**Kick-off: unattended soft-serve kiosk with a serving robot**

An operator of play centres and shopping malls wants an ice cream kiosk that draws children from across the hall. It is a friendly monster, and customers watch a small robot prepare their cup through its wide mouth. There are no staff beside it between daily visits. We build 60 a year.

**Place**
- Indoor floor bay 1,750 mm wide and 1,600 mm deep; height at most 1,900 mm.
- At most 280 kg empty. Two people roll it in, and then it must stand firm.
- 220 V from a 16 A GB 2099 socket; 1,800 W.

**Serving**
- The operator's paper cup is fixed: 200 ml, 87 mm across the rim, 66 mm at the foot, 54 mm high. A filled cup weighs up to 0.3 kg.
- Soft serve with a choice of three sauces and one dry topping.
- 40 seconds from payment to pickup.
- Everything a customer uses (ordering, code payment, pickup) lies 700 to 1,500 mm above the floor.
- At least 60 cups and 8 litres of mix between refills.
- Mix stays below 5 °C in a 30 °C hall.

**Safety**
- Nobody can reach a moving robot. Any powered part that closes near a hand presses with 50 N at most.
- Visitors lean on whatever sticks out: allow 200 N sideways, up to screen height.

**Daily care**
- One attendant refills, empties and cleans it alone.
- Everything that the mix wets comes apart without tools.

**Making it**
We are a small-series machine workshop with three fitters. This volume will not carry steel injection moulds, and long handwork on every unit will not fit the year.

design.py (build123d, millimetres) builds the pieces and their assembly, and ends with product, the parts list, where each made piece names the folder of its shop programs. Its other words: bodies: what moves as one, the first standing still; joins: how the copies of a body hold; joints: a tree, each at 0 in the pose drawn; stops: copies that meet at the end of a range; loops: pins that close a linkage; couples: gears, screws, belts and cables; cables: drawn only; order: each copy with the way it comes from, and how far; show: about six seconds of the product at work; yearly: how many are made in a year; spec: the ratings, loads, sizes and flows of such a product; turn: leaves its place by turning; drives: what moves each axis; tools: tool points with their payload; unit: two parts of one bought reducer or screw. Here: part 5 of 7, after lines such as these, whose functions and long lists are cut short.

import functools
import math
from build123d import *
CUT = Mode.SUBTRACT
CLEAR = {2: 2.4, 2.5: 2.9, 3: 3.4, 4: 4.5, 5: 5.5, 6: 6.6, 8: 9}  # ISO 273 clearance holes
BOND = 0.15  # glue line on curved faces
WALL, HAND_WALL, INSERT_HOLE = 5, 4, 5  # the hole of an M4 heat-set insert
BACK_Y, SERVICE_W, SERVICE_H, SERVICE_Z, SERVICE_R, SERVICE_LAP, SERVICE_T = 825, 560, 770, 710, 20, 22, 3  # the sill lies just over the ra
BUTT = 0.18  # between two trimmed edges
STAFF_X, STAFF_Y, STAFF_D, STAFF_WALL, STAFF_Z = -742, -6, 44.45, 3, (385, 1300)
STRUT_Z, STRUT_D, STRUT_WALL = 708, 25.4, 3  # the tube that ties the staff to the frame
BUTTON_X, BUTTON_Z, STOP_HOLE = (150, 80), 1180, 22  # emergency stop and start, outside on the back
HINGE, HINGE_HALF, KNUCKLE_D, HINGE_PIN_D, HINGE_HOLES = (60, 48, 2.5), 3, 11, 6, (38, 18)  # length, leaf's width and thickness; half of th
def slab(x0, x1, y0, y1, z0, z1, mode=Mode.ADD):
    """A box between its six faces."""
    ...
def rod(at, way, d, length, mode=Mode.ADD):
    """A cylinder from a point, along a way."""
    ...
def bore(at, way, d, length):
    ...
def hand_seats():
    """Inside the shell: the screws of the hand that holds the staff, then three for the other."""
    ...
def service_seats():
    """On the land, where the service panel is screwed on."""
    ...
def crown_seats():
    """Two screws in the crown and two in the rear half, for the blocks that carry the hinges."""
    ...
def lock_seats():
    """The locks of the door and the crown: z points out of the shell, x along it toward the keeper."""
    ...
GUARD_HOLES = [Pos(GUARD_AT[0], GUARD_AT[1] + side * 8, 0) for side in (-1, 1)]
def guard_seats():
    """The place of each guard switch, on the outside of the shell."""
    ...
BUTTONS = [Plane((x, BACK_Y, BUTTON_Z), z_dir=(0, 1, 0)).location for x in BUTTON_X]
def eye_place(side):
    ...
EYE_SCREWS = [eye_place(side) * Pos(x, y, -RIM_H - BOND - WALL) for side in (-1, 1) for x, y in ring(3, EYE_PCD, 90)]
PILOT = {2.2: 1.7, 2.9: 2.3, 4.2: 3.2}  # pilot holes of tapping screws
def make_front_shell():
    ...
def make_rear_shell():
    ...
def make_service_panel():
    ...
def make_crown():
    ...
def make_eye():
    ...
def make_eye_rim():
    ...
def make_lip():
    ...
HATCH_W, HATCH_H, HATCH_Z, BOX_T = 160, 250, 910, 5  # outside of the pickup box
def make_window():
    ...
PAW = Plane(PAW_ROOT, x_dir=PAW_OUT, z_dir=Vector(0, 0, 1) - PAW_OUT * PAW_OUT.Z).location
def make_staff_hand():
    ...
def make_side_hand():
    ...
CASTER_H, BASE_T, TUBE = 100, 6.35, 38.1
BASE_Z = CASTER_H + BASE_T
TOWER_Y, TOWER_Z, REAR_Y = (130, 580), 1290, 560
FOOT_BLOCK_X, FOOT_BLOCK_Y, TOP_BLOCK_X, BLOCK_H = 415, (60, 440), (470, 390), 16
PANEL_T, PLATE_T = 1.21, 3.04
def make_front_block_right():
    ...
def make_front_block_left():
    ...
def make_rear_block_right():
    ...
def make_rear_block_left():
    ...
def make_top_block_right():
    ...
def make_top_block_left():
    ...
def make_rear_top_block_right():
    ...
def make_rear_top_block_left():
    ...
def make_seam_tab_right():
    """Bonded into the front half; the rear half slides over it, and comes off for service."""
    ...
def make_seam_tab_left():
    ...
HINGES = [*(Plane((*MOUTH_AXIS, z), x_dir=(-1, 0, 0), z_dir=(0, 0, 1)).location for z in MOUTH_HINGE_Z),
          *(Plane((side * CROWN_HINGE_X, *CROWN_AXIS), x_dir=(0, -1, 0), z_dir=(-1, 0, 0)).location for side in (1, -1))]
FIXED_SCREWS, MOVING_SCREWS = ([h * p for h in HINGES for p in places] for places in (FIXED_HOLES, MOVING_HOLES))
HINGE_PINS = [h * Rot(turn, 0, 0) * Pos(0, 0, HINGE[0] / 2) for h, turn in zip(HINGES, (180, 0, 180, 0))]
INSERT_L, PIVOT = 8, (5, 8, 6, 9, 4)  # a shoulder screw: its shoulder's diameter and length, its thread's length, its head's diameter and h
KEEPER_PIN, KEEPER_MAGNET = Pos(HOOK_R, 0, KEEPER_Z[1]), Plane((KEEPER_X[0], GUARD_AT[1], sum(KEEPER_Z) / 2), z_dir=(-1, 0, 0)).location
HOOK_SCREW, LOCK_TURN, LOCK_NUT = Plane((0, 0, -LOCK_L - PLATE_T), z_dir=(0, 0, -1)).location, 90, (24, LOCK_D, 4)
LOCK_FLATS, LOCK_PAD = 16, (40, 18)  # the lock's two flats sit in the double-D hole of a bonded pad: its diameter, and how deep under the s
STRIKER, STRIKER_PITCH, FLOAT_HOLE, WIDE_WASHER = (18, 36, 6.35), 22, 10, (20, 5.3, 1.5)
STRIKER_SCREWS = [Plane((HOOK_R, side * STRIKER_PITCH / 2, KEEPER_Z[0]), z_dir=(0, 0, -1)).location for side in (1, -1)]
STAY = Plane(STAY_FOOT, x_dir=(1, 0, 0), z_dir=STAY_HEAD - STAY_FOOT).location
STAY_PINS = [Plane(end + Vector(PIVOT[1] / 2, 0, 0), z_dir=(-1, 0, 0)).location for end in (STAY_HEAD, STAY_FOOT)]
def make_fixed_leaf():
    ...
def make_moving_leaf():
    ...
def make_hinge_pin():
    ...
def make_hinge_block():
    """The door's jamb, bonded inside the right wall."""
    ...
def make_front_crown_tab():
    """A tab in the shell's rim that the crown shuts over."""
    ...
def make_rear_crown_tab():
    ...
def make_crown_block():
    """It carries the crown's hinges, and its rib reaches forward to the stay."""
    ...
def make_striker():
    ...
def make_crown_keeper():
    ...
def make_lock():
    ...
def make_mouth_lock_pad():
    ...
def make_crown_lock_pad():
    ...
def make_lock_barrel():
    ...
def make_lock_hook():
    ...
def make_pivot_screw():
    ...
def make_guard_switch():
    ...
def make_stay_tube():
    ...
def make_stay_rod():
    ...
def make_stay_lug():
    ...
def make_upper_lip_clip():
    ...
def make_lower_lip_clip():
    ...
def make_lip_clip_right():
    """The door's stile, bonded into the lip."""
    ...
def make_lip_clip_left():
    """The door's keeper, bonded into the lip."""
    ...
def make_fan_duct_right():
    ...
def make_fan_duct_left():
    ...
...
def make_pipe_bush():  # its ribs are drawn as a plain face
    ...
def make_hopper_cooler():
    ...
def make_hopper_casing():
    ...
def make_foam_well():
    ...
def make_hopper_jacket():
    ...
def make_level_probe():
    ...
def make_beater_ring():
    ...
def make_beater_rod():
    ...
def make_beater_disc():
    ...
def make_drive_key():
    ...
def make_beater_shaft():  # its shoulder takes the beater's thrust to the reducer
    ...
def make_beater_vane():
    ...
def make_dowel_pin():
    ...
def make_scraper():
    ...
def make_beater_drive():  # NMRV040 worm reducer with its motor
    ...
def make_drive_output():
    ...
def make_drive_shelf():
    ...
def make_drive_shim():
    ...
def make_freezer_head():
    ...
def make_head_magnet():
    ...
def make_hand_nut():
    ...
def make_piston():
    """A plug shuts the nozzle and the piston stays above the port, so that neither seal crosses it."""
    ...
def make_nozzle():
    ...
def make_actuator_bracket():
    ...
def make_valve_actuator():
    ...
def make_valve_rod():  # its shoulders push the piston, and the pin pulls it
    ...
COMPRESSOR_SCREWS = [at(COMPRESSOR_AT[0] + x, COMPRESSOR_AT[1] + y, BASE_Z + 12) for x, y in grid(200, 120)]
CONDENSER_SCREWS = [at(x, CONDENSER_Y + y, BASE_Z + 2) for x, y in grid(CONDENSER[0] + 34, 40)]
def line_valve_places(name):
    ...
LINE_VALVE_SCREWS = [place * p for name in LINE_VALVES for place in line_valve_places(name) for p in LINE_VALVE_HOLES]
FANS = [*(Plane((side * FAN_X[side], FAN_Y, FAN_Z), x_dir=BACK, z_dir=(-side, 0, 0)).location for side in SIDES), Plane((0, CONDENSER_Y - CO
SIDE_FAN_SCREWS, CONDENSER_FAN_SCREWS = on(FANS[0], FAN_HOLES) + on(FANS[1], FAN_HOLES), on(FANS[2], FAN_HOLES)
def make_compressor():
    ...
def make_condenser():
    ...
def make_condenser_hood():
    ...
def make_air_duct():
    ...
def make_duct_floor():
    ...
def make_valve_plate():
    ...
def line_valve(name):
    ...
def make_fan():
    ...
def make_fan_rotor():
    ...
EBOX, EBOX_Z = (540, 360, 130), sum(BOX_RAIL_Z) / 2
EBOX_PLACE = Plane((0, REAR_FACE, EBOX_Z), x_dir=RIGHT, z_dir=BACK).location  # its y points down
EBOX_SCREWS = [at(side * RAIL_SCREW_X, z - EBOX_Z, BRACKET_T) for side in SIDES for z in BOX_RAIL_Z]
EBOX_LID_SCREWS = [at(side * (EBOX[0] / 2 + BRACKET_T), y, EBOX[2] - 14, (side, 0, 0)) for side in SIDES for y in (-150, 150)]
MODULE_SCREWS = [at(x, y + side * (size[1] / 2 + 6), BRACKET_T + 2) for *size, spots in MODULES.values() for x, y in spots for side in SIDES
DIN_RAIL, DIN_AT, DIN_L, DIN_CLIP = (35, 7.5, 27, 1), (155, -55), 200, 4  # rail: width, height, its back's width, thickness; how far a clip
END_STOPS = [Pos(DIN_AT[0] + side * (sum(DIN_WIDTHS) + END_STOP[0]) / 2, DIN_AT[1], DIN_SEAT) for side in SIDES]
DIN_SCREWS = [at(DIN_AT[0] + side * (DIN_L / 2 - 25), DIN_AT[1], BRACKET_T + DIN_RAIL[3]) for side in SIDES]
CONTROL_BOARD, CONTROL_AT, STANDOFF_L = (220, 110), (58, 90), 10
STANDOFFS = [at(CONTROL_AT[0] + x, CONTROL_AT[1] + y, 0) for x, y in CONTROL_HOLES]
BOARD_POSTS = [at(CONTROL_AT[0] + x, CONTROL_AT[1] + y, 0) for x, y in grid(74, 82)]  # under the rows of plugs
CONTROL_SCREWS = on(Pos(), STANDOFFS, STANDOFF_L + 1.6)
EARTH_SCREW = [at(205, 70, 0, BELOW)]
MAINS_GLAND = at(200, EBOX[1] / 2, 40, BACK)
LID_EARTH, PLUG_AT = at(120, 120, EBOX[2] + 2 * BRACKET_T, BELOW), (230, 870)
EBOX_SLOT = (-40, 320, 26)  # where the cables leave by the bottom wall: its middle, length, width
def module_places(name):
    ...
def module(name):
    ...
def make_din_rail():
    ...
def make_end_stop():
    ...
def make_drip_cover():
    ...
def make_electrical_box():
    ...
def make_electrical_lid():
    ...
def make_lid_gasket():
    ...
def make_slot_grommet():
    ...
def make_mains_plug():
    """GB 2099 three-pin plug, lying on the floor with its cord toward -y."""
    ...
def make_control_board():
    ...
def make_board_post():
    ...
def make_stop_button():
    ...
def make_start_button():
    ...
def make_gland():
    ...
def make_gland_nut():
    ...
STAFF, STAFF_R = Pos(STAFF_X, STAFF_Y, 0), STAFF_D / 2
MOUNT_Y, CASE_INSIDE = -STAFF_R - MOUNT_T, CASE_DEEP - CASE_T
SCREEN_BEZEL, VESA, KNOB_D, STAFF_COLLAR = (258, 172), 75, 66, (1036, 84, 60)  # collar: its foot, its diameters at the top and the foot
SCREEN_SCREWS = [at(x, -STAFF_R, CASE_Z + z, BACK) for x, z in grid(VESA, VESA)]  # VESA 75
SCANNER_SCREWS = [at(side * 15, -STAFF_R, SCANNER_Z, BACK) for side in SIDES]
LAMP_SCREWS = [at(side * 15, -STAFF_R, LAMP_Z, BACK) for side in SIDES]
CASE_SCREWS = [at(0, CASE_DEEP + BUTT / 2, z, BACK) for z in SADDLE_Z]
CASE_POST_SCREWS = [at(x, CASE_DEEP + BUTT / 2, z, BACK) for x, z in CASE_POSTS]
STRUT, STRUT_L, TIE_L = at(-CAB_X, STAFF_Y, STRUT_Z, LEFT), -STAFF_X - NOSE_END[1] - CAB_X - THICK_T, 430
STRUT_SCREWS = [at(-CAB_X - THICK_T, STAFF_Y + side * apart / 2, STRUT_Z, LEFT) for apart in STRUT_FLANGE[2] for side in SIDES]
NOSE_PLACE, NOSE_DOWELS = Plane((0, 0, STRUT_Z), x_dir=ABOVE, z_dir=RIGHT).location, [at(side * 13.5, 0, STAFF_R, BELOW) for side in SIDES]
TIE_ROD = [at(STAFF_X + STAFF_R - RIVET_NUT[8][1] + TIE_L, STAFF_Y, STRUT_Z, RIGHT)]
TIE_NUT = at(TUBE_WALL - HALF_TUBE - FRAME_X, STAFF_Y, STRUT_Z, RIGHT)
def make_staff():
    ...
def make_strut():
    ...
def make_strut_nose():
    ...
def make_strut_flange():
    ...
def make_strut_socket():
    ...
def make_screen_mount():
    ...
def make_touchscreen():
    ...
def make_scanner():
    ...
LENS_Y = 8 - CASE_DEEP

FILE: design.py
def make_lamp():
    r, deep = LAMP_D / 2 - 0.5, MOUNT_Y + CASE_DEEP
    blank = revolved((0, 0), (r, 0), (r, deep), (r - 3, deep), (r - 8, MOUNT_Y - LENS_Y), (0, MOUNT_Y - LENS_Y), plane=Plane((0, MOUNT_Y, LAMP_Z), z_dir=FRONT))
    with BuildPart() as lamp:
        add(blank)
        holes(LAMP_SCREWS, 4, 11)
    return lamp.part


def make_emblem():
    """An ice cream cone in relief."""
    with BuildPart() as emblem:
        with BuildSketch(Plane.XZ.offset(-LENS_Y)):
            with Locations((0, LAMP_Z)):
                Polygon((-14, -42), (14, -42), (20, -12), (24, -12), (24, -1), (-24, -1), (-24, -12), (-20, -12), align=None)
        extrude(amount=6)
        for k, w in enumerate((50, 42, 28, 12)):
            with BuildSketch(Plane.XZ.offset(-LENS_Y)):
                with Locations((0, LAMP_Z + 4 + 10.5 * k)):
                    RectangleRounded(w, 11.5, 5.5)
            extrude(amount=9 - k)
    return emblem.part


def make_saddle():
    with BuildPart() as saddle:
        slab(-16, 16, 12, CASE_INSIDE, -10, 10)
        Cylinder(STAFF_R, 20, mode=CUT)
        bore((0, 0, 0), BACK, CLEAR[5], CASE_DEEP)
    return saddle.part


def make_case_post():
    with BuildPart() as post:
        rod((0, -CASE_INSIDE, 0), BACK, CASE_POST_D, 2 * CASE_INSIDE)
        bore((0, CASE_INSIDE, 0), FRONT, PILOT[4.2], 14)
    return post.part


def make_staff_collar():
    (low, wide, narrow), top, r = STAFF_COLLAR, CASE_Z - CASE_H / 2 - 0.3, STAFF_R + 0.12
    return revolved((r, low), (narrow / 2 - 3, low), (narrow / 2, low + 3), (wide / 2, top), (wide / 2 - 2, top), (narrow / 2 - 2, low + 14), (r, low + 14))


def make_staff_knob():
    r, hole = KNOB_D / 2, STAFF_R + 0.12
    with BuildPart() as knob:
        with Locations((0, 0, STAFF_Z[0] - 8)):
            Sphere(r)
            Sphere(r - 7, mode=CUT)
        bore((0, 0, STAFF_Z[0]), ABOVE, 2 * hole, r)
        split(bisect_by=Plane.XY.offset(STAFF_Z[0] + 14), keep=Keep.BOTTOM)
    return knob.part


# ---------------------------------------------------------------- fasteners: size and places
def on_robot(places, lift=0):
    return on(ROBOT, places, lift)


# Screws in metal on motors, pulleys and moving links take medium thread locker
SCREWS = {
    "Caster screw": ("ISO4762 M8x20", CASTER_SCREWS), "Deck screw": ("ISO7380 M5x14", DECK_SCREWS), "Cabinet screw": ("ISO7380 M5x12", WRAP_SCREWS),
    "Side panel screw": ("ISO7380 M5x12", SIDE_SCREWS), "Tower screw": ("ISO7380 M5x14", TOWER_SCREWS), "Roof screw": ("ISO7380 M5x16", on(Pos(), ROOF_SCREWS, WIDE_WASHER[2])),
    "Block screw": ("ISO4762 M6x25", on(Pos(), FOOT_BLOCK_SCREWS, BLOCK_WASHER[2])), "Top block screw": ("ISO4762 M6x30", on(Pos(), TOP_BLOCK_SCREWS, BLOCK_WASHER[2])),
    "Frame earth screw": ("ISO7380 M5x12", [FRAME_EARTH]), "Strut screw": ("ISO4762 M6x25", on(Pos(), STRUT_SCREWS, BLOCK_WASHER[2])),
    "Striker screw": ("ISO7380 M5x12", [p for lock in lock_seats() for p in on(lock, STRIKER_SCREWS, WIDE_WASHER[2])]),
    "Hand screw": ("ISO7380 M4x12", [Plane(s.origin, z_dir=-s.z_dir).location for s in hand_seats()]),
    "Eye screw": ("TAPPING 4.2x16", [p * Rot(180, 0, 0) for p in EYE_SCREWS]), "Crown screw": ("ISO7380 M4x10", [s.location for s in crown_seats()]),
    "Service screw": ("ISO7380 M4x8", [s.offset(SERVICE_T).location for s in service_seats()]), "Plate screw": ("ISO7380 M3x8", EDGE_SCREWS + MOTOR_PLATE_SCREWS),
    "Hinge screw": ("ISO10642 M4x10", FIXED_SCREWS + MOVING_SCREWS), "Hook screw": ("ISO7380 M6x10", [lock * HOOK_SCREW for lock in lock_seats()]),
    "Bracket screw": ("ISO7380 M4x12", [guard * p for guard in guard_seats() for p in GUARD_HOLES] + LINE_VALVE_SCREWS),
    "Cable clip screw": ("TAPPING 2.9x9.5", on_robot(CABLE_CLIP_SCREW)),
    "Pedestal screw": ("ISO7380 M5x14", PEDESTAL_SCREWS), "Turn motor screw": ("ISO4762 M3x6", TURN_MOTOR_SCREWS),
    "Turn switch screw": ("ISO7380 M3x6", TURN_SENSOR_SCREWS), "Pulley screw": ("ISO4026 M4x16", on_robot(PULLEY_SET_SCREW)), "Motor pulley screw": ("ISO4026 M3x5", MOTOR_SET_SCREW),
    "Spine screw": ("ISO10642 M4x16", on_robot(SPINE_TOP_SCREWS)), "Foot screw": ("ISO4762 M4x16", on_robot(SPINE_FOOT_SCREWS)), "Rail screw": ("ISO4762 M3x10", on_robot(GUIDE_SCREWS)),
    "Carriage screw": ("ISO4762 M3x35", on_robot(CARRIAGE_SCREWS)), "Lift motor screw": ("ISO10642 M3x10", on_robot(LIFT_MOTOR_SCREWS)), "Nut screw": ("ISO7380 M3x8", on_robot(NUT_SCREWS)),
    "Lift switch screw": ("ISO7380 M3x8", on_robot(LIFT_SENSOR_SCREWS)), "Torso screw": ("ISO4762 M4x50", on_robot(TORSO_BOLTS)), "Backpack screw": ("TAPPING 2.9x13", on_robot(BACKPACK_SCREWS)),
    "Disc screw": ("ISO4762 M3x12", on_robot(DISC_SCREWS)), "Wrist screw": ("ISO7380 M3x10", on_robot(WRIST_SCREWS)), "Face screw": ("TAPPING 2.9x9.5", on_robot(FACE_SCREWS)),
    "Jaw servo screw": ("TAPPING 2.2x9.5", on_robot(MICRO_SCREWS)), "Gripper lid screw": ("TAPPING 2.2x9.5", on_robot(GRIP_LID_SCREWS)), "Pinion screw": ("ISO4762 M2x6", on_robot(PINION_SCREW)),
    "Stand screw": ("ISO7380 M4x12", STAND_SCREWS), "Rear bed screw": ("ISO7380 M4x16", BED_REAR_SCREWS), "Front bed screw": ("ISO7380 M4x14", BED_FRONT_SCREWS),
    "Strip screw": ("ISO10642 M3x8", STRIP_SCREWS), "Track lip screw": ("ISO7380 M3x6", TRAY_LIP_SCREWS), "Track motor screw": ("ISO10642 M3x8", TRACK_MOTOR_SCREWS), "Roller screw": ("ISO4026 M3x8", ROLLER_SET_SCREW),
    "Tension screw": ("ISO4762 M3x35", TAKE_UP_SCREWS),
    "Door motor screw": ("ISO7380 M3x6", DOOR_MOTOR_SCREWS), "Door switch screw": ("ISO7380 M3x6", DOOR_SENSOR_SCREWS + OPEN_SENSOR_SCREWS), "Door stop screw": ("ISO4762 M4x10", DOOR_STOP_SCREW),
    "Hub screw": ("ISO7380 M3x12", on(DOOR_MOTOR, HUB_SCREWS)), "Hub set screw": ("ISO4026 M4x6", on(DOOR_MOTOR, HUB_SET_SCREW)),
    "Angle foot screw": ("ISO7380 M4x14", ANGLE_FOOT_SCREWS), "Angle screw": ("ISO7380 M4x14", ANGLE_SCREWS), "Bezel screw": ("ISO7380 M4x16", BEZEL_SCREWS), "Curtain screw": ("ISO7380 M3x10", CURTAIN_SCREWS),
    "Post foot screw": ("ISO7380 M5x12", POST_FOOT_SCREWS), "Post top screw": ("ISO7380 M5x12", POST_TOP_SCREWS), "Dropper screw": ("ISO7380 M4x10", DROPPER_SCREWS), "Pump screw": ("ISO7380 M3x8", PUMP_SCREWS), "Cord clamp screw": ("ISO7380 M3x6", CORD_CLAMP_SCREW),
    "Topping foot screw": ("ISO7380 M8x16", TOPPING_FOOT_SCREW), "Topping stud": ("ROD M8x26", on(TOPPING, TOPPING_STUD)), "Cradle screw": ("ISO7380 M6x16", on(TOPPING, TOPPING_TOP_SCREW)),
    "Bin screw": ("DIN653 M4x10", on(TOPPING, BIN_SCREWS)), "Auger screw": ("ISO4026 M3x6", on(TOPPING * FEEDER_MOTOR, AUGER_SET_SCREW)), "Feeder motor screw": ("ISO10642 M4x10", on(TOPPING, FEEDER_MOTOR_SCREWS)), "Feeder cap screw": ("DIN653 M4x12", on(TOPPING, FEEDER_CAP_SCREWS)),
    "Head stud": (f"ROD M8x{STUD_L}", on(FREEZER, STUDS)), "Actuator screw": ("ISO4762 M5x10", on(FREEZER, ACTUATOR_SCREWS)), "Spacer screw": ("ISO4017 M6x25", on(BEATER, END_BOLTS + DRIVE_BOLTS, DRIVE_WASHER[2])),
    "Head switch screw": ("ISO7380 M3x6", HEAD_SENSOR_SCREWS), "Magnet screw": ("ISO10642 M3x10", [FREEZER * HEAD_MAGNET]),
    "Agitator shaft screw": ("ISO4026 M3x3", on(AGITATOR, AGITATOR_SET_SCREW)), "Stirrer screw": ("DIN653 M4x10", on(AGITATOR, STIRRER_SCREW)),
    "Drive screw": ("ISO4762 M6x20", on(Pos(), DRIVE_SCREWS, DRIVE_WASHER[2])), "Agitator screw": ("ISO7380 M3x6", AGITATOR_SCREWS), "Compressor screw": ("ISO4762 M6x20", COMPRESSOR_SCREWS), "Condenser screw": ("ISO4762 M6x10", CONDENSER_SCREWS),
    "Side fan screw": ("TAPPING 4.2x13", SIDE_FAN_SCREWS), "Condenser fan screw": ("ISO4762 M4x10", CONDENSER_FAN_SCREWS),
    "Box screw": ("ISO7380 M5x14", on(EBOX_PLACE, EBOX_SCREWS)), "Box lid screw": ("ISO7380 M4x8", on(EBOX_PLACE, EBOX_LID_SCREWS)), "Module screw": ("ISO7380 M4x8", on(EBOX_PLACE, MODULE_SCREWS + DIN_SCREWS)),
    "Board screw": ("ISO7380 M3x6", on(EBOX_PLACE, CONTROL_SCREWS)), "Earth screw": ("ISO4762 M5x16", on(EBOX_PLACE, EARTH_SCREW)),
    "Screen screw": ("ISO7380 M4x10", on(STAFF, SCREEN_SCREWS)), "Scanner screw": ("ISO7380 M4x10", on(STAFF, SCANNER_SCREWS)), "Lamp screw": ("ISO7380 M4x10", on(STAFF, LAMP_SCREWS)),
    "Case screw": ("ISO7380 M5x40", on(STAFF, CASE_SCREWS)), "Case post screw": ("TAPPING 4.2x13", on(STAFF, CASE_POST_SCREWS)), "Tie rod": (f"ROD M8x{TIE_L}", TIE_ROD),
}
# A screw that serves in several places is one line of the parts list
COMMON_SCREWS = {
    "Button screw M3x6": ["Turn switch screw", "Track lip screw", "Door motor screw", "Door switch screw", "Cord clamp screw", "Head switch screw", "Agitator screw", "Board screw"],
    "Button screw M3x8": ["Plate screw", "Nut screw", "Lift switch screw", "Pump screw"],
    "Button screw M3x10": ["Wrist screw", "Curtain screw"],
    "Button screw M4x8": ["Service screw", "Box lid screw", "Module screw"],
    "Button screw M4x10": ["Crown screw", "Dropper screw", "Screen screw", "Scanner screw", "Lamp screw"],
    "Button screw M4x12": ["Hand screw", "Bracket screw", "Stand screw"],
    "Button screw M4x14": ["Front bed screw", "Angle foot screw", "Angle screw"],
    "Button screw M4x16": ["Rear bed screw", "Bezel screw"],
    "Button screw M5x12": ["Cabinet screw", "Side panel screw", "Striker screw", "Post foot screw", "Post top screw"],
    "Button screw M5x14": ["Deck screw", "Tower screw", "Pedestal screw", "Box screw"],
    "Cap screw M6x25": ["Block screw", "Strut screw"],
    "Thumb screw M4x10": ["Bin screw", "Stirrer screw"],
}
LISTED_AS = {use: name for name, uses in COMMON_SCREWS.items() for use in uses}
WASHED_SCREWS = ("Auger screw", "Magnet screw")  # A2 stainless: they sit in pieces that touch food and are sanitised daily


def screws(name):
    return [(place, screw(SCREWS[use][0])) for use in COMMON_SCREWS.get(name, [name]) for place in SCREWS[use][1]]


def under(name, depth):
    """The places at this depth under the heads of these screws."""
    return on(Pos(), SCREWS[name][1], -depth)


PIVOTS = [*(lock * KEEPER_PIN for lock in lock_seats()), *STAY_PINS]

# Nuts, studs and inserts: their places
SEATS = {
    "Rivet nut": [*under("Deck screw", PLATE_T), *under("Cabinet screw", PANEL_T), *under("Side panel screw", PANEL_T), *under("Tower screw", PLATE_T), *under("Roof screw", PLATE_T + WIDE_WASHER[2]), *under("Box screw", BRACKET_T), FRAME_EARTH],
    "Block rivet nut": [*on(Pos(), TOP_BLOCK_SCREWS, -BLOCK_H), *on(Pos(), STRUT_SCREWS, -THICK_T - PANEL_T)],
    "Block washer": [*FOOT_BLOCK_SCREWS, *TOP_BLOCK_SCREWS, *STRUT_SCREWS], "Drive washer": [*DRIVE_SCREWS, *under("Spacer screw", DRIVE_WASHER[2])], "Wide washer": [*under("Striker screw", WIDE_WASHER[2]), *ROOF_SCREWS],
    "Foot weld nut": on(Pos(), LEVELLERS, CASTER_H - NUTS[12][1]), "Foot lock nut": on(Pos(), LEVELLERS, CASTER_H - 2 * NUTS[12][1]),
    "Case rivet nut": [STAFF * at(0, STAFF_R - 0.3, z, BACK) for z in SADDLE_Z], "Tie rivet nut": [STAFF * at(STAFF_R - 0.7, 0, STRUT_Z, RIGHT)],
    "Hand insert": under("Hand screw", WALL + BOND), "Crown insert": under("Crown screw", WALL + 0.12), "Service insert": under("Service screw", SERVICE_T),
    "Long insert": [*under("Hinge screw", HINGE[2]), STAY_PINS[0], *under("Bin screw", BRACKET_T), *under("Feeder cap screw", FEEDER_CAP_T)], "Pivot screw": PIVOTS,
    "Lock nut": behind(lock_seats(), LOCK_PAD[1]), "Button nut": behind(BUTTONS, WALL),
    "Dowel pin": [*on(Pos(), SCRAPER_SEATS, 0.1 - RING[1]), *on(Pos(*ROBOT_AT), [TURN_STOP], -STOP_SEAT[1]), *on(STAFF * NOSE_PLACE, NOSE_DOWELS, STAFF_WALL + 1 - DOWEL[1])],
    "Scraper spring": on(Pos(), SCRAPER_SEATS, SCRAPER_SPRING[2] / 2),
    "Hose clip": [*behind(SAUCE_FITTINGS, 15), *behind([LEAK_TAIL], 10), *(pump * at(side * 9, -21, 14, FRONT) for pump in PUMPS for side in SIDES)],
    "Drain clip": [drain * Pos(0, -14, 0) * at(*DRAIN_TAIL, BACK) for drain in DRAINS],
    "Clinch nut": [*on(EBOX_PLACE, behind(MODULE_SCREWS, BRACKET_T + 2) + behind(DIN_SCREWS, BRACKET_T + DIN_RAIL[3])), *behind(SCREWS["Box lid screw"][1], 2 * BRACKET_T)],
    "Deck stud": [*HAT_STUDS, *DOOR_BRACKET_STUDS], "Earth stud": [DECK_EARTH, TOWER_EARTH, EBOX_PLACE * LID_EARTH],
    "Hat nut": on(Pos(), HAT_STUDS, PLATE_T + BRACKET_T), "Door bracket nut": on(Pos(), DOOR_BRACKET_STUDS, PLATE_T + BRACKET_T),
    "Earth stud nut": [*on(Pos(), [DECK_EARTH, TOWER_EARTH], PLATE_T), *on(EBOX_PLACE, [LID_EARTH], BRACKET_T)],
    "Stand nut": behind(STAND_SCREWS, BRACKET_T + PLATE_T), "Angle nut": behind(ANGLE_FOOT_SCREWS, ANGLE[2] + PLATE_T), "Bezel nut": behind(BEZEL_SCREWS, 2 * BOX_T),
    "Door stop nut": behind(DOOR_STOP_SCREW, DOOR_T), "Caster nut": behind(CASTER_SCREWS, CASTER_PLATE[1] + BASE_T),
}


if __name__ == "__main__":
    assembly = Compound(children=[
        Pos() * make_front_shell(),  # Front shell-1
        Pos() * make_rear_shell(),  # Rear shell-1
        Pos() * make_service_panel(),  # Service panel-1
        Pos() * make_crown(),  # Crown-1
        Pos() * make_lip(),  # Lip-1
        Pos() * make_window(),  # Window-1
        *[place * make_eye() for place in [eye_place(side) for side in (-1, 1)]],  # Eye
        *[place * make_eye_rim() for place in [eye_place(side) for side in (-1, 1)]],  # Eye rim
        Pos() * make_staff_hand(),  # Staff hand-1
        PAW * make_side_hand(),  # Side hand-1
        *[place * make_insert(4) for place in SEATS["Hand insert"]],  # Hand insert
        *[place * make_insert(4) for place in SEATS["Crown insert"]],  # Crown insert
        *[place * make_insert(4) for place in SEATS["Service insert"]],  # Service insert
        *[place * make_insert(4, INSERT_L) for place in SEATS["Long insert"]],  # Long insert
        Pos() * make_front_block_right(),  # Front block right-1
        Pos() * make_front_block_left(),  # Front block left-1
        Pos() * make_rear_block_right(),  # Rear block right-1
        Pos() * make_rear_block_left(),  # Rear block left-1
        Pos() * make_top_block_right(),  # Top block right-1
        Pos() * make_top_block_left(),  # Top block left-1
        Pos() * make_rear_top_block_right(),  # Rear top block right-1
        Pos() * make_rear_top_block_left(),  # Rear top block left-1
        Pos() * make_seam_tab_right(),  # Seam tab right-1
        Pos() * make_seam_tab_left(),  # Seam tab left-1
        Pos() * make_front_crown_tab(),  # Front crown tab-1
        Pos() * make_rear_crown_tab(),  # Rear crown tab-1
        Pos() * make_upper_lip_clip(),  # Upper lip clip-1
        Pos() * make_lower_lip_clip(),  # Lower lip clip-1
        Pos() * make_lip_clip_right(),  # Lip clip right-1
        Pos() * make_lip_clip_left(),  # Lip clip left-1
        Pos() * make_hinge_block(),  # Hinge block-1
        Pos() * make_crown_block(),  # Crown block-1
        Pos() * make_crown_keeper(),  # Crown keeper-1
        *[place * make_striker() for place in PIVOTS[:2]],  # Striker
        *[place * sleeve(*WIDE_WASHER) for place in SEATS["Wide washer"]],  # Wide washer
        lock_seats()[0] * make_mouth_lock_pad(),  # Mouth lock pad-1
        lock_seats()[1] * make_crown_lock_pad(),  # Crown lock pad-1
        *[place * make_fixed_leaf() for place in HINGES],  # Fixed leaf
        *[place * make_moving_leaf() for place in HINGES],  # Moving leaf
        *[place * make_hinge_pin() for place in HINGE_PINS],  # Hinge pin
        *[place * make_lock() for place in lock_seats()],  # Lock
        *[place * make_lock_barrel() for place in lock_seats()],  # Lock barrel
        *[place * make_lock_hook() for place in lock_seats()],  # Lock hook
        *[place * sleeve(*LOCK_NUT) for place in SEATS["Lock nut"]],  # Lock nut
        *[place * make_pivot_screw() for place in PIVOTS],  # Pivot screw
        *[place * make_guard_switch() for place in guard_seats()],  # Guard switch
        STAY * make_stay_tube(),  # Stay tube-1
        STAY * make_stay_rod(),  # Stay rod-1
        Pos() * make_stay_lug(),  # Stay lug-1
        Pos() * make_fan_duct_right(),  # Fan duct right-1
        Pos() * make_fan_duct_left(),  # Fan duct left-1
        STAFF * make_screen_case_front(),  # Screen case front-1
        STAFF * make_screen_case_rear(),  # Screen case rear-1
        Pos() * make_base_plate(),  # Base plate-1
        *[place * make_side_rail() for place in [Pos(side * FRAME_X, (FRONT_Y + REAR_Y) / 2, BASE_Z + HALF_TUBE) for side in SIDES]],  # Side rail
        *[place * make_cross_rail() for place in [Pos(0, y, z) for y, z in ((FRONT_Y, BASE_Z + HALF_TUBE), (REAR_Y, BASE_Z + HALF_TUBE), (FRONT_Y, TIE_RAIL_Z), (MID_Y - TUBE, DECK_RAIL_Z), (REAR_Y, RACK_RAIL_Z))]],  # Cross rail
        *[place * make_box_rail() for place in [Pos(0, REAR_Y, z) * Rot(-90, 0, 0) for z in BOX_RAIL_Z]],  # Box rail
        Pos(0, REAR_Y, TOP_RAIL_Z) * make_rear_top_rail(),  # Rear top rail-1
        Pos() * make_bottle_rack(),  # Bottle rack-1
        Pos(0, MID_Y, TOP_RAIL_Z) * make_top_rail(),  # Top rail-1
        *[place * make_front_upright() for place in [Pos(side * FRAME_X, FRONT_Y, 0) * Rot(0, 0, 90 - 90 * side) for side in SIDES]],  # Front upright
        *[place * make_tower_upright() for place in [Pos(side * FRAME_X, y, 0) * Rot(0, 0, 45 * side - 45) for y in (MID_Y, REAR_Y) for side in SIDES]],  # Tower upright
        Pos(FRAME_X, DECK_RAIL_Y, DECK_RAIL_Z) * make_right_deck_rail(),  # Right deck rail-1
        Pos(-FRAME_X, DECK_RAIL_Y, DECK_RAIL_Z) * make_left_deck_rail(),  # Left deck rail-1
        Pos() * make_pump_plate(),  # Pump plate-1
        Pos() * make_drive_shelf(),  # Drive shelf-1
        Pos() * make_valve_plate(),  # Valve plate-1
        Pos() * make_drip_cover(),  # Drip cover-1
        Pos() * make_condenser_hood(),  # Condenser hood-1
        Pos() * make_air_duct(),  # Air duct-1
        Pos() * make_duct_floor(),  # Duct floor-1
        *[place * rivet_nut(5) for place in SEATS["Rivet nut"]],  # Rivet nut
        *[place * rivet_nut(6) for place in SEATS["Block rivet nut"]],  # Block rivet nut
        *[place * rivet_nut(5) for place in SEATS["Case rivet nut"]],  # Case rivet nut
        *[place * rivet_nut(8) for place in SEATS["Tie rivet nut"]],  # Tie rivet nut
        *[place * make_clinch_nut() for place in SEATS["Clinch nut"]],  # Clinch nut
        *[place * make_clinch_stud() for place in SEATS["Deck stud"]],  # Deck stud
        *[place * make_clinch_stud() for place in SEATS["Earth stud"]],  # Earth stud
        *[place * lock_nut(4) for place in SEATS["Hat nut"]],  # Hat nut
        *[place * lock_nut(4) for place in SEATS["Door bracket nut"]],  # Door bracket nut
        *[place * lock_nut(4) for place in SEATS["Earth stud nut"]],  # Earth stud nut
        *[place * lock_nut(4) for place in SEATS["Stand nut"]],  # Stand nut
        *[place * lock_nut(4) for place in SEATS["Angle nut"]],  # Angle nut
        *[place * lock_nut(4) for place in SEATS["Bezel nut"]],  # Bezel nut
        *[place * lock_nut(4) for place in SEATS["Door stop nut"]],  # Door stop nut
        *[place * lock_nut(8) for place in SEATS["Caster nut"]],  # Caster nut
        *[place * sleeve(*DRIVE_WASHER) for place in SEATS["Drive washer"]],  # Drive washer
        Pos() * make_drive_shim(),  # Drive shim-1
        *[place * make_caster_fork() for place in CASTERS],  # Caster fork
        *[place * make_caster_wheel() for place in CASTERS],  # Caster wheel
        *[place * make_levelling_foot() for place in LEVELLERS],  # Levelling foot
        *[place * nut(12) for place in SEATS["Foot weld nut"]],  # Foot weld nut
        *[place * nut(12) for place in SEATS["Foot lock nut"]],  # Foot lock nut
        *[place * sleeve(*BLOCK_WASHER) for place in SEATS["Block washer"]],  # Block washer
        Pos() * make_cabinet(),  # Cabinet-1
        Pos() * make_cabinet_side_right(),  # Cabinet side right-1
        Pos() * make_cabinet_side_left(),  # Cabinet side left-1
        *[place * make_cabinet_tab() for place in [Pos(side * EDGE_SCREW_X, 0, 0) for side in SIDES]],  # Cabinet tab
        CONDUIT_AT * make_conduit(),  # Conduit-1
        Pos() * make_deck(),  # Deck-1
        Pos() * make_tower_front(),  # Tower front-1
        Pos() * make_roof(),  # Roof-1
        *[place * make_roof_kerb() for place in ROOF_KERBS],  # Roof kerb
        Pos() * make_deck_sealant(),  # Deck sealant-1
        *[place * make_kerb() for place in [Pos(side * KERB_X, 0, 0) for side in SIDES]],  # Kerb
        *[place * make_tower_side() for place in [Pos(shift, 0, 0) for shift in (0, PANEL_T - 2 * CAB_X)]],  # Tower side
        *[place * make_grommet() for place in [*(at(x, y, DECK_Z) for x, y in DECK_CABLE_HOLES), *(at(x, TOWER_Y[0], z, FRONT) for x, z in TOWER_CABLE_HOLES)]],  # Grommet
        Pos(*ROBOT_AT) * make_pedestal(),  # Pedestal-1
        *[place * make_big_outer_ring() for place in [Pos(*ROBOT_AT, z) for z in BIG_BEARING_Z]],  # Big outer ring
        *[place * make_big_inner_ring() for place in [Pos(*ROBOT_AT, z) for z in BIG_BEARING_Z]],  # Big inner ring
        ROBOT * make_hollow_shaft(),  # Hollow shaft-1
        ROBOT * Pos(0, 0, BIG_BEARING_Z[1] + BIG_BEARING[2]) * make_circlip(),  # Circlip-1
        ROBOT * make_turn_pulley(),  # Turn pulley-1
        Pos(TURN_MOTOR_X, ROBOT_AT[1], 0) * make_motor_pulley(),  # Motor pulley-1
        Pos(*ROBOT_AT) * make_turn_belt(),  # Turn belt-1
        TURN_MOTOR * make_turn_motor(),  # Turn motor-1
        TURN_MOTOR * make_turn_motor_shaft(),  # Turn motor shaft-1
        Pos() * make_motor_hat(),  # Motor hat-1
        TURN_SENSOR * make_home_switch(),  # Turn switch-1
        ROBOT * LIFT_SENSOR * make_home_switch(),  # Lift switch-1
        ROBOT * TURN_MAGNET * make_magnet(),  # Turn magnet-1
        ROBOT * LIFT_MAGNET * make_magnet(),  # Lift magnet-1
        ROBOT * make_turntable(),  # Turntable-1
        ROBOT * make_spine(),  # Spine-1
        ROBOT * make_lift_foot(),  # Lift foot-1
        ROBOT * make_guide_rail(),  # Guide rail-1
        ROBOT * make_carriage(),  # Carriage-1
        ROBOT * LIFT_MOTOR * make_lift_motor(),  # Lift motor-1
        ROBOT * LIFT_MOTOR * make_lead_screw(),  # Lead screw-1
        ROBOT * make_lead_nut(),  # Lead nut-1
        ROBOT * make_column(),  # Column-1
        ROBOT * make_column_plug(),  # Column plug-1
        ROBOT * CABLE_CLIP * p_clip(CABLE_D, CABLE_CLIP_REACH),  # Cable clip-1
        *[place * make_insert() for place in [*on_robot([*(p * Pos(0, 0, -LEAD_NUT[1]) for p in NUT_SCREWS), *LINK_PINS]), *on(TOPPING * FEEDER_MOTOR, AUGER_SET_SCREW)]],  # Insert
        ROBOT * make_right_torso(),  # Right torso-1
        ROBOT * make_left_torso(),  # Left torso-1
        *[place * nut(4) for place in on_robot(TORSO_NUTS)],  # Torso nut
        ROBOT * make_backpack(),  # Backpack-1
        ROBOT * make_head(),  # Head-1
        ROBOT * make_visor(),  # Visor-1
        *[place * make_eye_light() for place in [ROBOT * Pos(side * EYE_LIGHT[0], 0, 0) for side in SIDES]],  # Eye light
        ROBOT * Pos(0, FACE_BOARD_Y, HEAD_Z) * Rot(90, 0, 0) * make_face_board(),  # Face board-1
        ROBOT * make_arm_servo(),  # Arm servo-1
        ROBOT * make_arm_servo_horn(),  # Arm servo horn-1
        ROBOT * SHOULDER_BEARING * make_small_outer_ring(),  # Shoulder outer ring-1
        ROBOT * SHOULDER_BEARING * make_small_inner_ring(),  # Shoulder inner ring-1
        ROBOT * at(-ARM_X, 0, SHOULDER_Z, RIGHT) * make_stub_axle(),  # Stub axle-1
        *[place * make_arm() for place in [ROBOT * Pos(side * (ARM_X + PLATE_T / 2), 0, 0) for side in SIDES]],  # Arm
        ROBOT * make_level_link(),  # Level link-1
        *[place * make_link_pin() for place in on_robot(LINK_PINS)],  # Link pin
        *[place * make_shoulder_disc() for place in [ROBOT * Rot(0, 0, turn) for turn in (0, 180)]],  # Shoulder disc
        ROBOT * make_wrist_pin(),  # Wrist pin-1
        ROBOT * make_gripper_body(),  # Gripper body-1
        ROBOT * make_gripper_lid(),  # Gripper lid-1
        ROBOT * make_jaw_servo(),  # Jaw servo-1
        ROBOT * make_jaw_servo_shaft(),  # Jaw servo shaft-1
        ROBOT * make_jaw_pinion(),  # Jaw pinion-1
        ROBOT * make_right_jaw(),  # Right jaw-1
        ROBOT * make_left_jaw(),  # Left jaw-1
        ROBOT * Pos(0, -REACH, STEM_Z[1]) * make_cup(),  # Cup-1
        Pos() * make_right_cheek(),  # Right cheek-1
        Pos() * make_left_cheek(),  # Left cheek-1
        Pos() * make_track_bed(),  # Track bed-1
        Pos() * make_track_stand(),  # Track stand-1
        ROLLERS[0] * make_drive_roller(),  # Drive roller-1
        ROLLERS[1] * make_idle_roller(),  # Idle roller-1
        ROLLERS[1] * make_idle_axle(),  # Idle axle-1
        Pos() * make_track_motor_plate(),  # Track motor plate-1
        MOTOR_BEARING * make_drive_outer_ring(),  # Drive outer ring-1
        MOTOR_BEARING * make_drive_inner_ring(),  # Drive inner ring-1
        *[place * make_small_outer_ring() for place in TRACK_BEARINGS],  # Roller outer ring
        *[place * make_small_inner_ring() for place in TRACK_BEARINGS],  # Roller inner ring
        TRACK_MOTOR * make_gearmotor(),  # Track motor-1
        TRACK_MOTOR * make_gearmotor_shaft(),  # Track motor shaft-1
        *[place * make_track_belt() for place in [Pos(side * sum(TRACK_BELT_X) / 2, 0, 0) for side in SIDES]],  # Track belt
        Pos() * make_centre_strip(),  # Centre strip-1
        *[place * make_guide_strip() for place in STRIPS],  # Guide strip
        Pos() * make_track_lip(),  # Track lip-1
        Pos() * make_door_frame(),  # Door frame-1
        Pos() * make_box_collar(),  # Box collar-1
        Pos() * make_hatch_sleeve(),  # Hatch sleeve-1
        Pos() * make_hatch_seal(),  # Hatch seal-1
        Pos() * make_bezel(),  # Bezel-1
        Pos() * make_door(),  # Door-1
        *[place * make_box_side() for place in [Pos(shift, 0, 0) for shift in (0, BOX_T - HATCH_W)]],  # Box side
        *[place * make_box_floor() for place in [Pos(0, 0, z) for z in (HATCH_Z - HATCH_H / 2, HATCH_Z + HATCH_H / 2 - BOX_T)]],  # Box floor
        Pos() * make_sign(),  # Sign-1
        *[place * make_door_guide() for place in [Pos(0, 0, (DECK_Z + FRAME_TOP) / 2) * Rot(0, turn, 0) for turn in (0, 180)]],  # Door guide
        Pos() * make_door_pinion(),  # Door pinion-1
        DOOR_MOTOR * make_door_motor(),  # Door motor-1
        DOOR_MOTOR * make_door_motor_shaft(),  # Door motor shaft-1
        DOOR_SENSOR * make_home_switch(),  # Door switch-1
        *[place * make_magnet() for place in [DOOR_MAGNET, *(lock * KEEPER_MAGNET for lock in lock_seats())]],  # Door magnet
        DOOR_MOTOR * make_pinion_hub(),  # Pinion hub-1
        OPEN_SENSOR * make_home_switch(),  # Door open switch-1
        Pos(CUP_EYE_AT) * make_cup_eye(),  # Cup eye-1
        Pos() * make_door_bracket(),  # Door bracket-1
        *[place * make_box_angle() for place in ANGLES],  # Box angle
        *[place * make_light_curtain() for place in [Pos(side * (HATCH_W / 2 - BOX_T), CURTAIN_Y, 0) * Rot(0, 0, 90 - 90 * side) for side in SIDES]],  # Light curtain
        *[place * make_dropper_post() for place in DROPPERS],  # Dropper post
        *[place * make_dropper_plate() for place in DROPPERS],  # Dropper plate
        *[place * make_dropper() for place in DROPPERS],  # Dropper
        *[place * make_dropper_cam() for place in DROPPERS],  # Dropper cam
        *[place * make_stack_collar() for place in on(Pos(), DROPPERS, DROPPER_TOP)],  # Stack collar
        *[place * make_stack_tube() for place in on(Pos(), DROPPERS, DROPPER_TOP)],  # Stack tube

        *[place * make_cup_stack() for place in on(Pos(), DROPPERS, LEDGE_Z)],  # Cup stack
        *[place * make_sauce_tube() for place in SAUCES],  # Sauce tube
        *[place * make_tube_fitting() for place in SAUCE_FITTINGS],  # Tube fitting
        Pos(*TRAY_AT, DECK_Z) * make_catch_tray(),  # Catch tray-1
        *[place * make_tray_end() for place in [Pos(*TRAY_AT, DECK_Z) * Pos(0, side * (TRAY[1] - PANEL_T) / 2, 0) for side in SIDES]],  # Tray end
        Pos(*DRAIN_AT, DECK_Z + PANEL_T - SPIGOT[1]) * make_tray_spigot(),  # Tray spigot-1
        *[place * make_drain_bowl() for place in DRAINS],  # Drain bowl
        Pos(*DISH_AT, DECK_Z) * make_drip_dish(),  # Drip dish-1
        *[place * ear_clip(HOSE_D) for place in SEATS["Hose clip"]],  # Hose clip
        *[place * ear_clip(DRAIN_HOSE_D) for place in SEATS["Drain clip"]],  # Drain clip
        CORD_CLAMP * p_clip(CORD_D, CLIP_REACH),  # Cord clamp-1
        *[place * make_pump() for place in PUMPS],  # Pump
        *[place * make_sauce_bottle() for place in BOTTLES],  # Sauce bottle
        Pos(*TANK_AT, RACK_TOP) * make_waste_tank(),  # Waste tank-1
        TOPPING * make_lower_post(),  # Lower post-1
        TOPPING * make_upper_post(),  # Upper post-1
        TOPPING * make_funnel_holder(),  # Funnel holder-1
        TOPPING * make_cradle(),  # Cradle-1
        TOPPING * Pos(0, 0, SLEEVE_Z[0]) * make_post_sleeve(),  # Post sleeve-1
        *[place * make_sleeve_end() for place in [TOPPING * Pos(0, 0, z) for z in (SLEEVE_Z[0] - SLEEVE_END[1], SLEEVE_Z[1])]],  # Sleeve end
        TOPPING * Pos(FUNNEL_X, 0, FUNNEL_Z) * make_funnel(),  # Funnel-1
        TOPPING * Pos(FUNNEL_X, 0, HOLDER_Z - CHUTE[2]) * make_chute(),  # Chute-1
        TOPPING * make_topping_bin(),  # Topping bin-1
        TOPPING * make_bin_lid(),  # Bin lid-1
        TOPPING * make_feeder_cap(),  # Feeder cap-1
        TOPPING * FEEDER_MOTOR * make_auger(),  # Auger-1
        TOPPING * FEEDER_MOTOR * make_feeder_motor(),  # Feeder motor-1
        TOPPING * FEEDER_MOTOR * make_feeder_motor_shaft(),  # Feeder motor shaft-1
        FREEZER * make_cylinder(),  # Cylinder-1
        FREEZER * make_cylinder_flange(),  # Cylinder flange-1
        BEATER * Pos(0, 0, HEAD_Y[1] - HEAD_GROOVE[1] / 2) * o_ring(*HEAD_SEAL),  # Head seal-1
        HEAD_SENSOR * make_home_switch(),  # Head switch-1
        FREEZER * HEAD_MAGNET * make_head_magnet(),  # Head magnet-1
        BEATER * make_cylinder_end(),  # Cylinder end-1
        BEATER * make_drive_spacer(),  # Drive spacer-1
        LEAK_TAIL * make_leak_tail(),  # Leak tail-1
        FREEZER * Pos(0, BARREL_PROBE_Y, -CYLINDER_D / 2) * make_barrel_probe(),  # Barrel probe-1
        BEATER * make_shaft_seal(),  # Shaft seal-1
        BEATER * Pos(0, 0, COIL_Y) * make_evaporator(),  # Evaporator-1
        BEATER * make_insulation(),  # Insulation-1
        CASING * Rot(0, 180, 0) * make_upper_casing(),  # Upper casing-1
        CASING * make_lower_casing(),  # Lower casing-1
        FEED * make_feed_neck(),  # Feed neck-1
        FEED * Pos(0, 0, NECK_SEAL_Z) * o_ring(SEAL[0][1], SEAL[1]),  # Neck seal-1
        FEED * make_feed_socket(),  # Feed socket-1
        FEED * make_air_tube(),  # Air tube-1
        Pos(0, HOPPER_Y, HOPPER_Z) * make_mix_hopper(),  # Mix hopper-1
        *[place * make_hopper_end() for place in [Pos(0, HOPPER_Y + side * (HOPPER[1] - PANEL_T) / 2, HOPPER_Z) for side in SIDES]],  # Hopper end
        Pos(0, HOPPER_Y, TOWER_Z + HOPPER_RIM + LID_T - LID_H + BUTT / 2) * make_hopper_lid(),  # Hopper lid-1
        AGITATOR * make_agitator(),  # Agitator-1
        AGITATOR * make_agitator_shaft(),  # Agitator shaft-1
        AGITATOR * Pos(0, 0, PANEL_T) * make_stand_pipe(),  # Stand pipe-1
        AGITATOR * Pos(0, 0, PANEL_T) * make_pipe_bush(),  # Pipe bush-1
        Pos(0, HOPPER_Y, HOPPER_Z) * make_hopper_cooler(),  # Hopper cooler-1
        Pos(0, HOPPER_Y, HOPPER_Z) * make_hopper_jacket(),  # Hopper jacket-1
        Pos(0, HOPPER_Y, HOPPER_Z) * make_hopper_casing(),  # Hopper casing-1
        *[place * make_foam_well() for place in WELLS],  # Foam well
        PROBE * Pos(0, 0, PANEL_T + PROBE_SEAL[2] / 2) * o_ring(*PROBE_SEAL[:2]),  # Probe seal-1
        AGITATOR * make_gearmotor(),  # Agitator motor-1
        AGITATOR * make_gearmotor_shaft(),  # Agitator motor shaft-1
        PROBE * make_level_probe(),  # Level probe-1
        PROBE * Pos(0, 0, -NUTS[8][1]) * nut(8),  # Probe nut-1
        *[place * make_beater_ring() for place in RINGS],  # Beater ring
        *[place * make_beater_rod() for place in [BEATER * Pos(0, 0, RING_Y[0] + RING[2] / 2) * Rot(0, 0, turn) for turn in (0, 180)]],  # Beater rod
        BEATER * Pos(0, 0, BEATER_SHAFT_Y[0]) * make_beater_disc(),  # Beater disc-1
        BEATER * make_beater_shaft(),  # Beater shaft-1
        BEATER * make_drive_key(),  # Drive key-1
        *[place * make_scraper() for place in SCRAPERS],  # Scraper
        *[place * make_dowel_pin() for place in SEATS["Dowel pin"]],  # Dowel pin
        *[place * o_ring(*SCRAPER_SPRING[:2]) for place in SEATS["Scraper spring"]],  # Scraper spring
        *[place * make_beater_vane() for place in VANES],  # Beater vane
        Pos() * make_beater_drive(),  # Beater drive-1
        BEATER * make_drive_output(),  # Drive output-1
        FREEZER * make_freezer_head(),  # Freezer head-1
        *[place * make_hand_nut() for place in on(FREEZER, HAND_NUTS)],  # Hand nut
        FREEZER * Pos(0, VALVE_Y[0], 0) * make_piston(),  # Piston-1
        FREEZER * Pos(0, VALVE_Y[0], SEAL_Z[0]) * o_ring(SEAL[0][0], SEAL[1]),  # Plug seal-1
        *[place * o_ring(SEAL[0][1], SEAL[1]) for place in [FREEZER * Pos(0, VALVE_Y[0], z) for z in (SEAL_Z[1], NOZZLE_SEAL_Z)]],  # Piston seal
        FREEZER * Pos(0, VALVE_Y[0], 0) * make_nozzle(),  # Nozzle-1
        FREEZER * NOZZLE_PIN * pull_pin(PIN_GRIP[1]),  # Nozzle pin-1
        FREEZER * PISTON_PIN * pull_pin(PIN_GRIP[0]),  # Piston pin-1
        FREEZER * make_actuator_bracket(),  # Actuator bracket-1
        FREEZER * make_valve_actuator(),  # Valve actuator-1
        FREEZER * make_valve_rod(),  # Valve rod-1
        Pos() * make_compressor(),  # Compressor-1
        Pos() * make_condenser(),  # Condenser-1
        *[place * line_valve("solenoid") for place in line_valve_places("solenoid")],  # Solenoid valve
        line_valve_places("expansion")[0] * line_valve("expansion"),  # Expansion valve-1
        line_valve_places("regulator")[0] * line_valve("regulator"),  # Pressure regulator-1
        line_valve_places("switch")[0] * line_valve("switch"),  # Pressure switch-1
        *[place * make_fan() for place in FANS],  # Fan
        *[place * make_fan_rotor() for place in FANS],  # Fan rotor
        EBOX_PLACE * make_electrical_box(),  # Electrical box-1
        EBOX_PLACE * make_electrical_lid(),  # Electrical lid-1
        *[place * make_lid_gasket() for place in [EBOX_PLACE * Pos(0, side * (EBOX[1] - BRACKET_T) / 2, EBOX[2] + BRACKET_T) for side in SIDES]],  # Lid gasket
        EBOX_PLACE * Pos(*DIN_AT, BRACKET_T) * make_din_rail(),  # DIN rail-1
        *[place * make_end_stop() for place in on(EBOX_PLACE, END_STOPS)],  # End stop
        module_places("supply")[0] * module("supply"),  # Power supply-1
        module_places("inverter")[0] * module("inverter"),  # Inverter-1
        module_places("breaker")[0] * module("breaker"),  # Breaker-1
        module_places("contactor")[0] * module("contactor"),  # Contactor-1
        module_places("relay")[0] * module("relay"),  # Compressor contactor-1
        module_places("safety")[0] * module("safety"),  # Safety relay-1
        module_places("buffer")[0] * module("buffer"),  # Buffer module-1
        *[place * module("driver") for place in module_places("driver")],  # Stepper driver
        *[place * sleeve(4.2, 3, STANDOFF_L) for place in on(EBOX_PLACE, STANDOFFS)],  # Standoff
        *[place * make_board_post() for place in on(EBOX_PLACE, BOARD_POSTS)],  # Board post
        EBOX_PLACE * Pos(*CONTROL_AT, STANDOFF_L) * make_control_board(),  # Control board-1
        EBOX_PLACE * Pos(EARTH_SCREW[0].position + (0, 0, BRACKET_T)) * nut(5),  # Earth nut-1
        BUTTONS[0] * make_stop_button(),  # Stop button-1
        BUTTONS[1] * make_start_button(),  # Start button-1
        *[place * sleeve(29, STOP_HOLE, 6) for place in SEATS["Button nut"]],  # Button nut
        EBOX_PLACE * MAINS_GLAND * make_gland(),  # Mains gland-1
        EBOX_PLACE * Plane((EBOX_SLOT[0], EBOX[1] / 2, 40), x_dir=RIGHT, z_dir=BACK).location * make_slot_grommet(),  # Slot grommet-1
        Pos(*PLUG_AT) * make_mains_plug(),  # Mains plug-1
        EBOX_PLACE * MAINS_GLAND * make_gland_nut(),  # Gland nut-1
        CONDUIT_AT * Pos(0, 0, BRACKET_T - PANEL_T) * make_gland_nut(),  # Gland nut-2
        STAFF * make_staff(),  # Staff-1
        STAFF * make_screen_mount(),  # Screen mount-1
        STRUT * Pos(0, 0, THICK_T) * make_strut(),  # Strut-1
        STAFF * NOSE_PLACE * make_strut_nose(),  # Strut nose-1
        Pos() * make_strut_flange(),  # Strut flange-1
        STRUT * Pos(0, 0, THICK_T) * make_strut_socket(),  # Strut socket-1
        TIE_NUT * lock_nut(8),  # Tie nut-1
        *[place * make_case_post() for place in [STAFF * Pos(x, 0, z) for x, z in CASE_POSTS]],  # Case post
        STAFF * make_touchscreen(),  # Touchscreen-1
        STAFF * make_scanner(),  # Scanner-1
        STAFF * make_lamp(),  # Lamp-1
        STAFF * make_emblem(),  # Emblem-1
        *[place * make_saddle() for place in [STAFF * Pos(0, 0, z) for z in SADDLE_Z]],  # Saddle
        STAFF * make_staff_collar(),  # Staff collar-1
        STAFF * make_staff_knob(),  # Staff knob-1
        *[place * piece for place, piece in screws("Caster screw")],  # Caster screw
        *[place * piece for place, piece in screws("Button screw M5x14")],  # Button screw M5x14
        *[place * piece for place, piece in screws("Button screw M5x12")],  # Button screw M5x12
        *[place * piece for place, piece in screws("Roof screw")],  # Roof screw
        *[place * piece for place, piece in screws("Cap screw M6x25")],  # Cap screw M6x25
        *[place * piece for place, piece in screws("Top block screw")],  # Top block screw
        *[place * piece for place, piece in screws("Frame earth screw")],  # Frame earth screw
        *[place * piece for place, piece in screws("Button screw M4x12")],  # Button screw M4x12
        *[place * piece for place, piece in screws("Eye screw")],  # Eye screw
        *[place * piece for place, piece in screws("Button screw M4x10")],  # Button screw M4x10
        *[place * piece for place, piece in screws("Button screw M4x8")],  # Button screw M4x8
        *[place * piece for place, piece in screws("Turn motor screw")],  # Turn motor screw
        *[place * piece for place, piece in screws("Button screw M3x6")],  # Button screw M3x6
        *[place * piece for place, piece in screws("Pulley screw")],  # Pulley screw
        *[place * piece for place, piece in screws("Motor pulley screw")],  # Motor pulley screw
        *[place * piece for place, piece in screws("Spine screw")],  # Spine screw
        *[place * piece for place, piece in screws("Foot screw")],  # Foot screw
        *[place * piece for place, piece in screws("Rail screw")],  # Rail screw
        *[place * piece for place, piece in screws("Carriage screw")],  # Carriage screw
        *[place * piece for place, piece in screws("Lift motor screw")],  # Lift motor screw
        *[place * piece for place, piece in screws("Torso screw")],  # Torso screw
        *[place * piece for place, piece in screws("Backpack screw")],  # Backpack screw
        *[place * piece for place, piece in screws("Disc screw")],  # Disc screw
        *[place * piece for place, piece in screws("Button screw M3x10")],  # Button screw M3x10
        *[place * piece for place, piece in screws("Face screw")],  # Face screw
        *[place * piece for place, piece in screws("Jaw servo screw")],  # Jaw servo screw
        *[place * piece for place, piece in screws("Gripper lid screw")],  # Gripper lid screw
        *[place * piece for place, piece in screws("Pinion screw")],  # Pinion screw
        *[place * piece for place, piece in screws("Button screw M4x16")],  # Button screw M4x16
        *[place * piece for place, piece in screws("Button screw M4x14")],  # Button screw M4x14
        *[place * piece for place, piece in screws("Strip screw")],  # Strip screw
        *[place * piece for place, piece in screws("Track motor screw")],  # Track motor screw
        *[place * piece for place, piece in screws("Roller screw")],  # Roller screw
        *[place * piece for place, piece in screws("Door stop screw")],  # Door stop screw
        *[place * piece for place, piece in screws("Topping foot screw")],  # Topping foot screw
        *[place * piece for place, piece in screws("Topping stud")],  # Topping stud
        *[place * piece for place, piece in screws("Cradle screw")],  # Cradle screw
        *[place * piece for place, piece in screws("Thumb screw M4x10")],  # Thumb screw M4x10
        *[place * piece for place, piece in screws("Auger screw")],  # Auger screw
        *[place * piece for place, piece in screws("Feeder motor screw")],  # Feeder motor screw
        *[place * piece for place, piece in screws("Feeder cap screw")],  # Feeder cap screw
        *[place * piece for place, piece in screws("Head stud")],  # Head stud
        *[place * piece for place, piece in screws("Actuator screw")],  # Actuator screw
        *[place * piece for place, piece in screws("Spacer screw")],  # Spacer screw
        *[place * piece for place, piece in screws("Button screw M3x8")],  # Button screw M3x8
        *[place * piece for place, piece in screws("Hinge screw")],  # Hinge screw
        *[place * piece for place, piece in screws("Hook screw")],  # Hook screw
        *[place * piece for place, piece in screws("Cable clip screw")],  # Cable clip screw
        *[place * piece for place, piece in screws("Tension screw")],  # Tension screw
        *[place * piece for place, piece in screws("Hub screw")],  # Hub screw
        *[place * piece for place, piece in screws("Hub set screw")],  # Hub set screw
        *[place * piece for place, piece in screws("Magnet screw")],  # Magnet screw
        *[place * piece for place, piece in screws("Agitator shaft screw")],  # Agitator shaft screw
        *[place * piece for place, piece in screws("Drive screw")],  # Drive screw
        *[place * piece for place, piece in screws("Compressor screw")],  # Compressor screw
        *[place * piece for place, piece in screws("Condenser screw")],  # Condenser screw
        *[place * piece for place, piece in screws("Side fan screw")],  # Side fan screw
        *[place * piece for place, piece in screws("Condenser fan screw")],  # Condenser fan screw
        *[place * piece for place, piece in screws("Earth screw")],  # Earth screw
        *[place * piece for place, piece in screws("Case screw")],  # Case screw
        *[place * piece for place, piece in screws("Case post screw")],  # Case post screw
        *[place * piece for place, piece in screws("Tie rod")],  # Tie rod
    ])


def each(name, *numbers):
    """The copies with these numbers; of a screw, nut, stud or insert, all."""
    listed = LISTED_AS.get(name, name)
    uses = COMMON_SCREWS.get(listed, [name])
    before = sum(len(SCREWS[use][1]) for use in uses[:uses.index(name)])
    return [f"{listed}-{before + k}" for k in numbers or range(1, len(SEATS[name] if name in SEATS else SCREWS[name][1]) + 1)]


def some(name, count):
    return each(name, *range(1, count + 1))


def one(*names):
    return [name if name[0] == "@" else each(name, 1)[0] for name in names]


def spot(place, *point):
    return [round(v, 3) for v in (place * Pos(*point)).position]


def way(place, direction):
    return [round(v, 6) for v in (place * Pos(direction)).position - place.position]


def put(copies, direction=None, travel=60):
    return {"put": one(copies) if isinstance(copies, str) else copies, **({"from": list(direction), "travel": travel} if direction else {})}


def led(copies, *path):
    return {**put(copies), "path": [list(move) for move in path]}


def wound(copies, how="threaded"):
    return {**put(copies), "in_place": how}
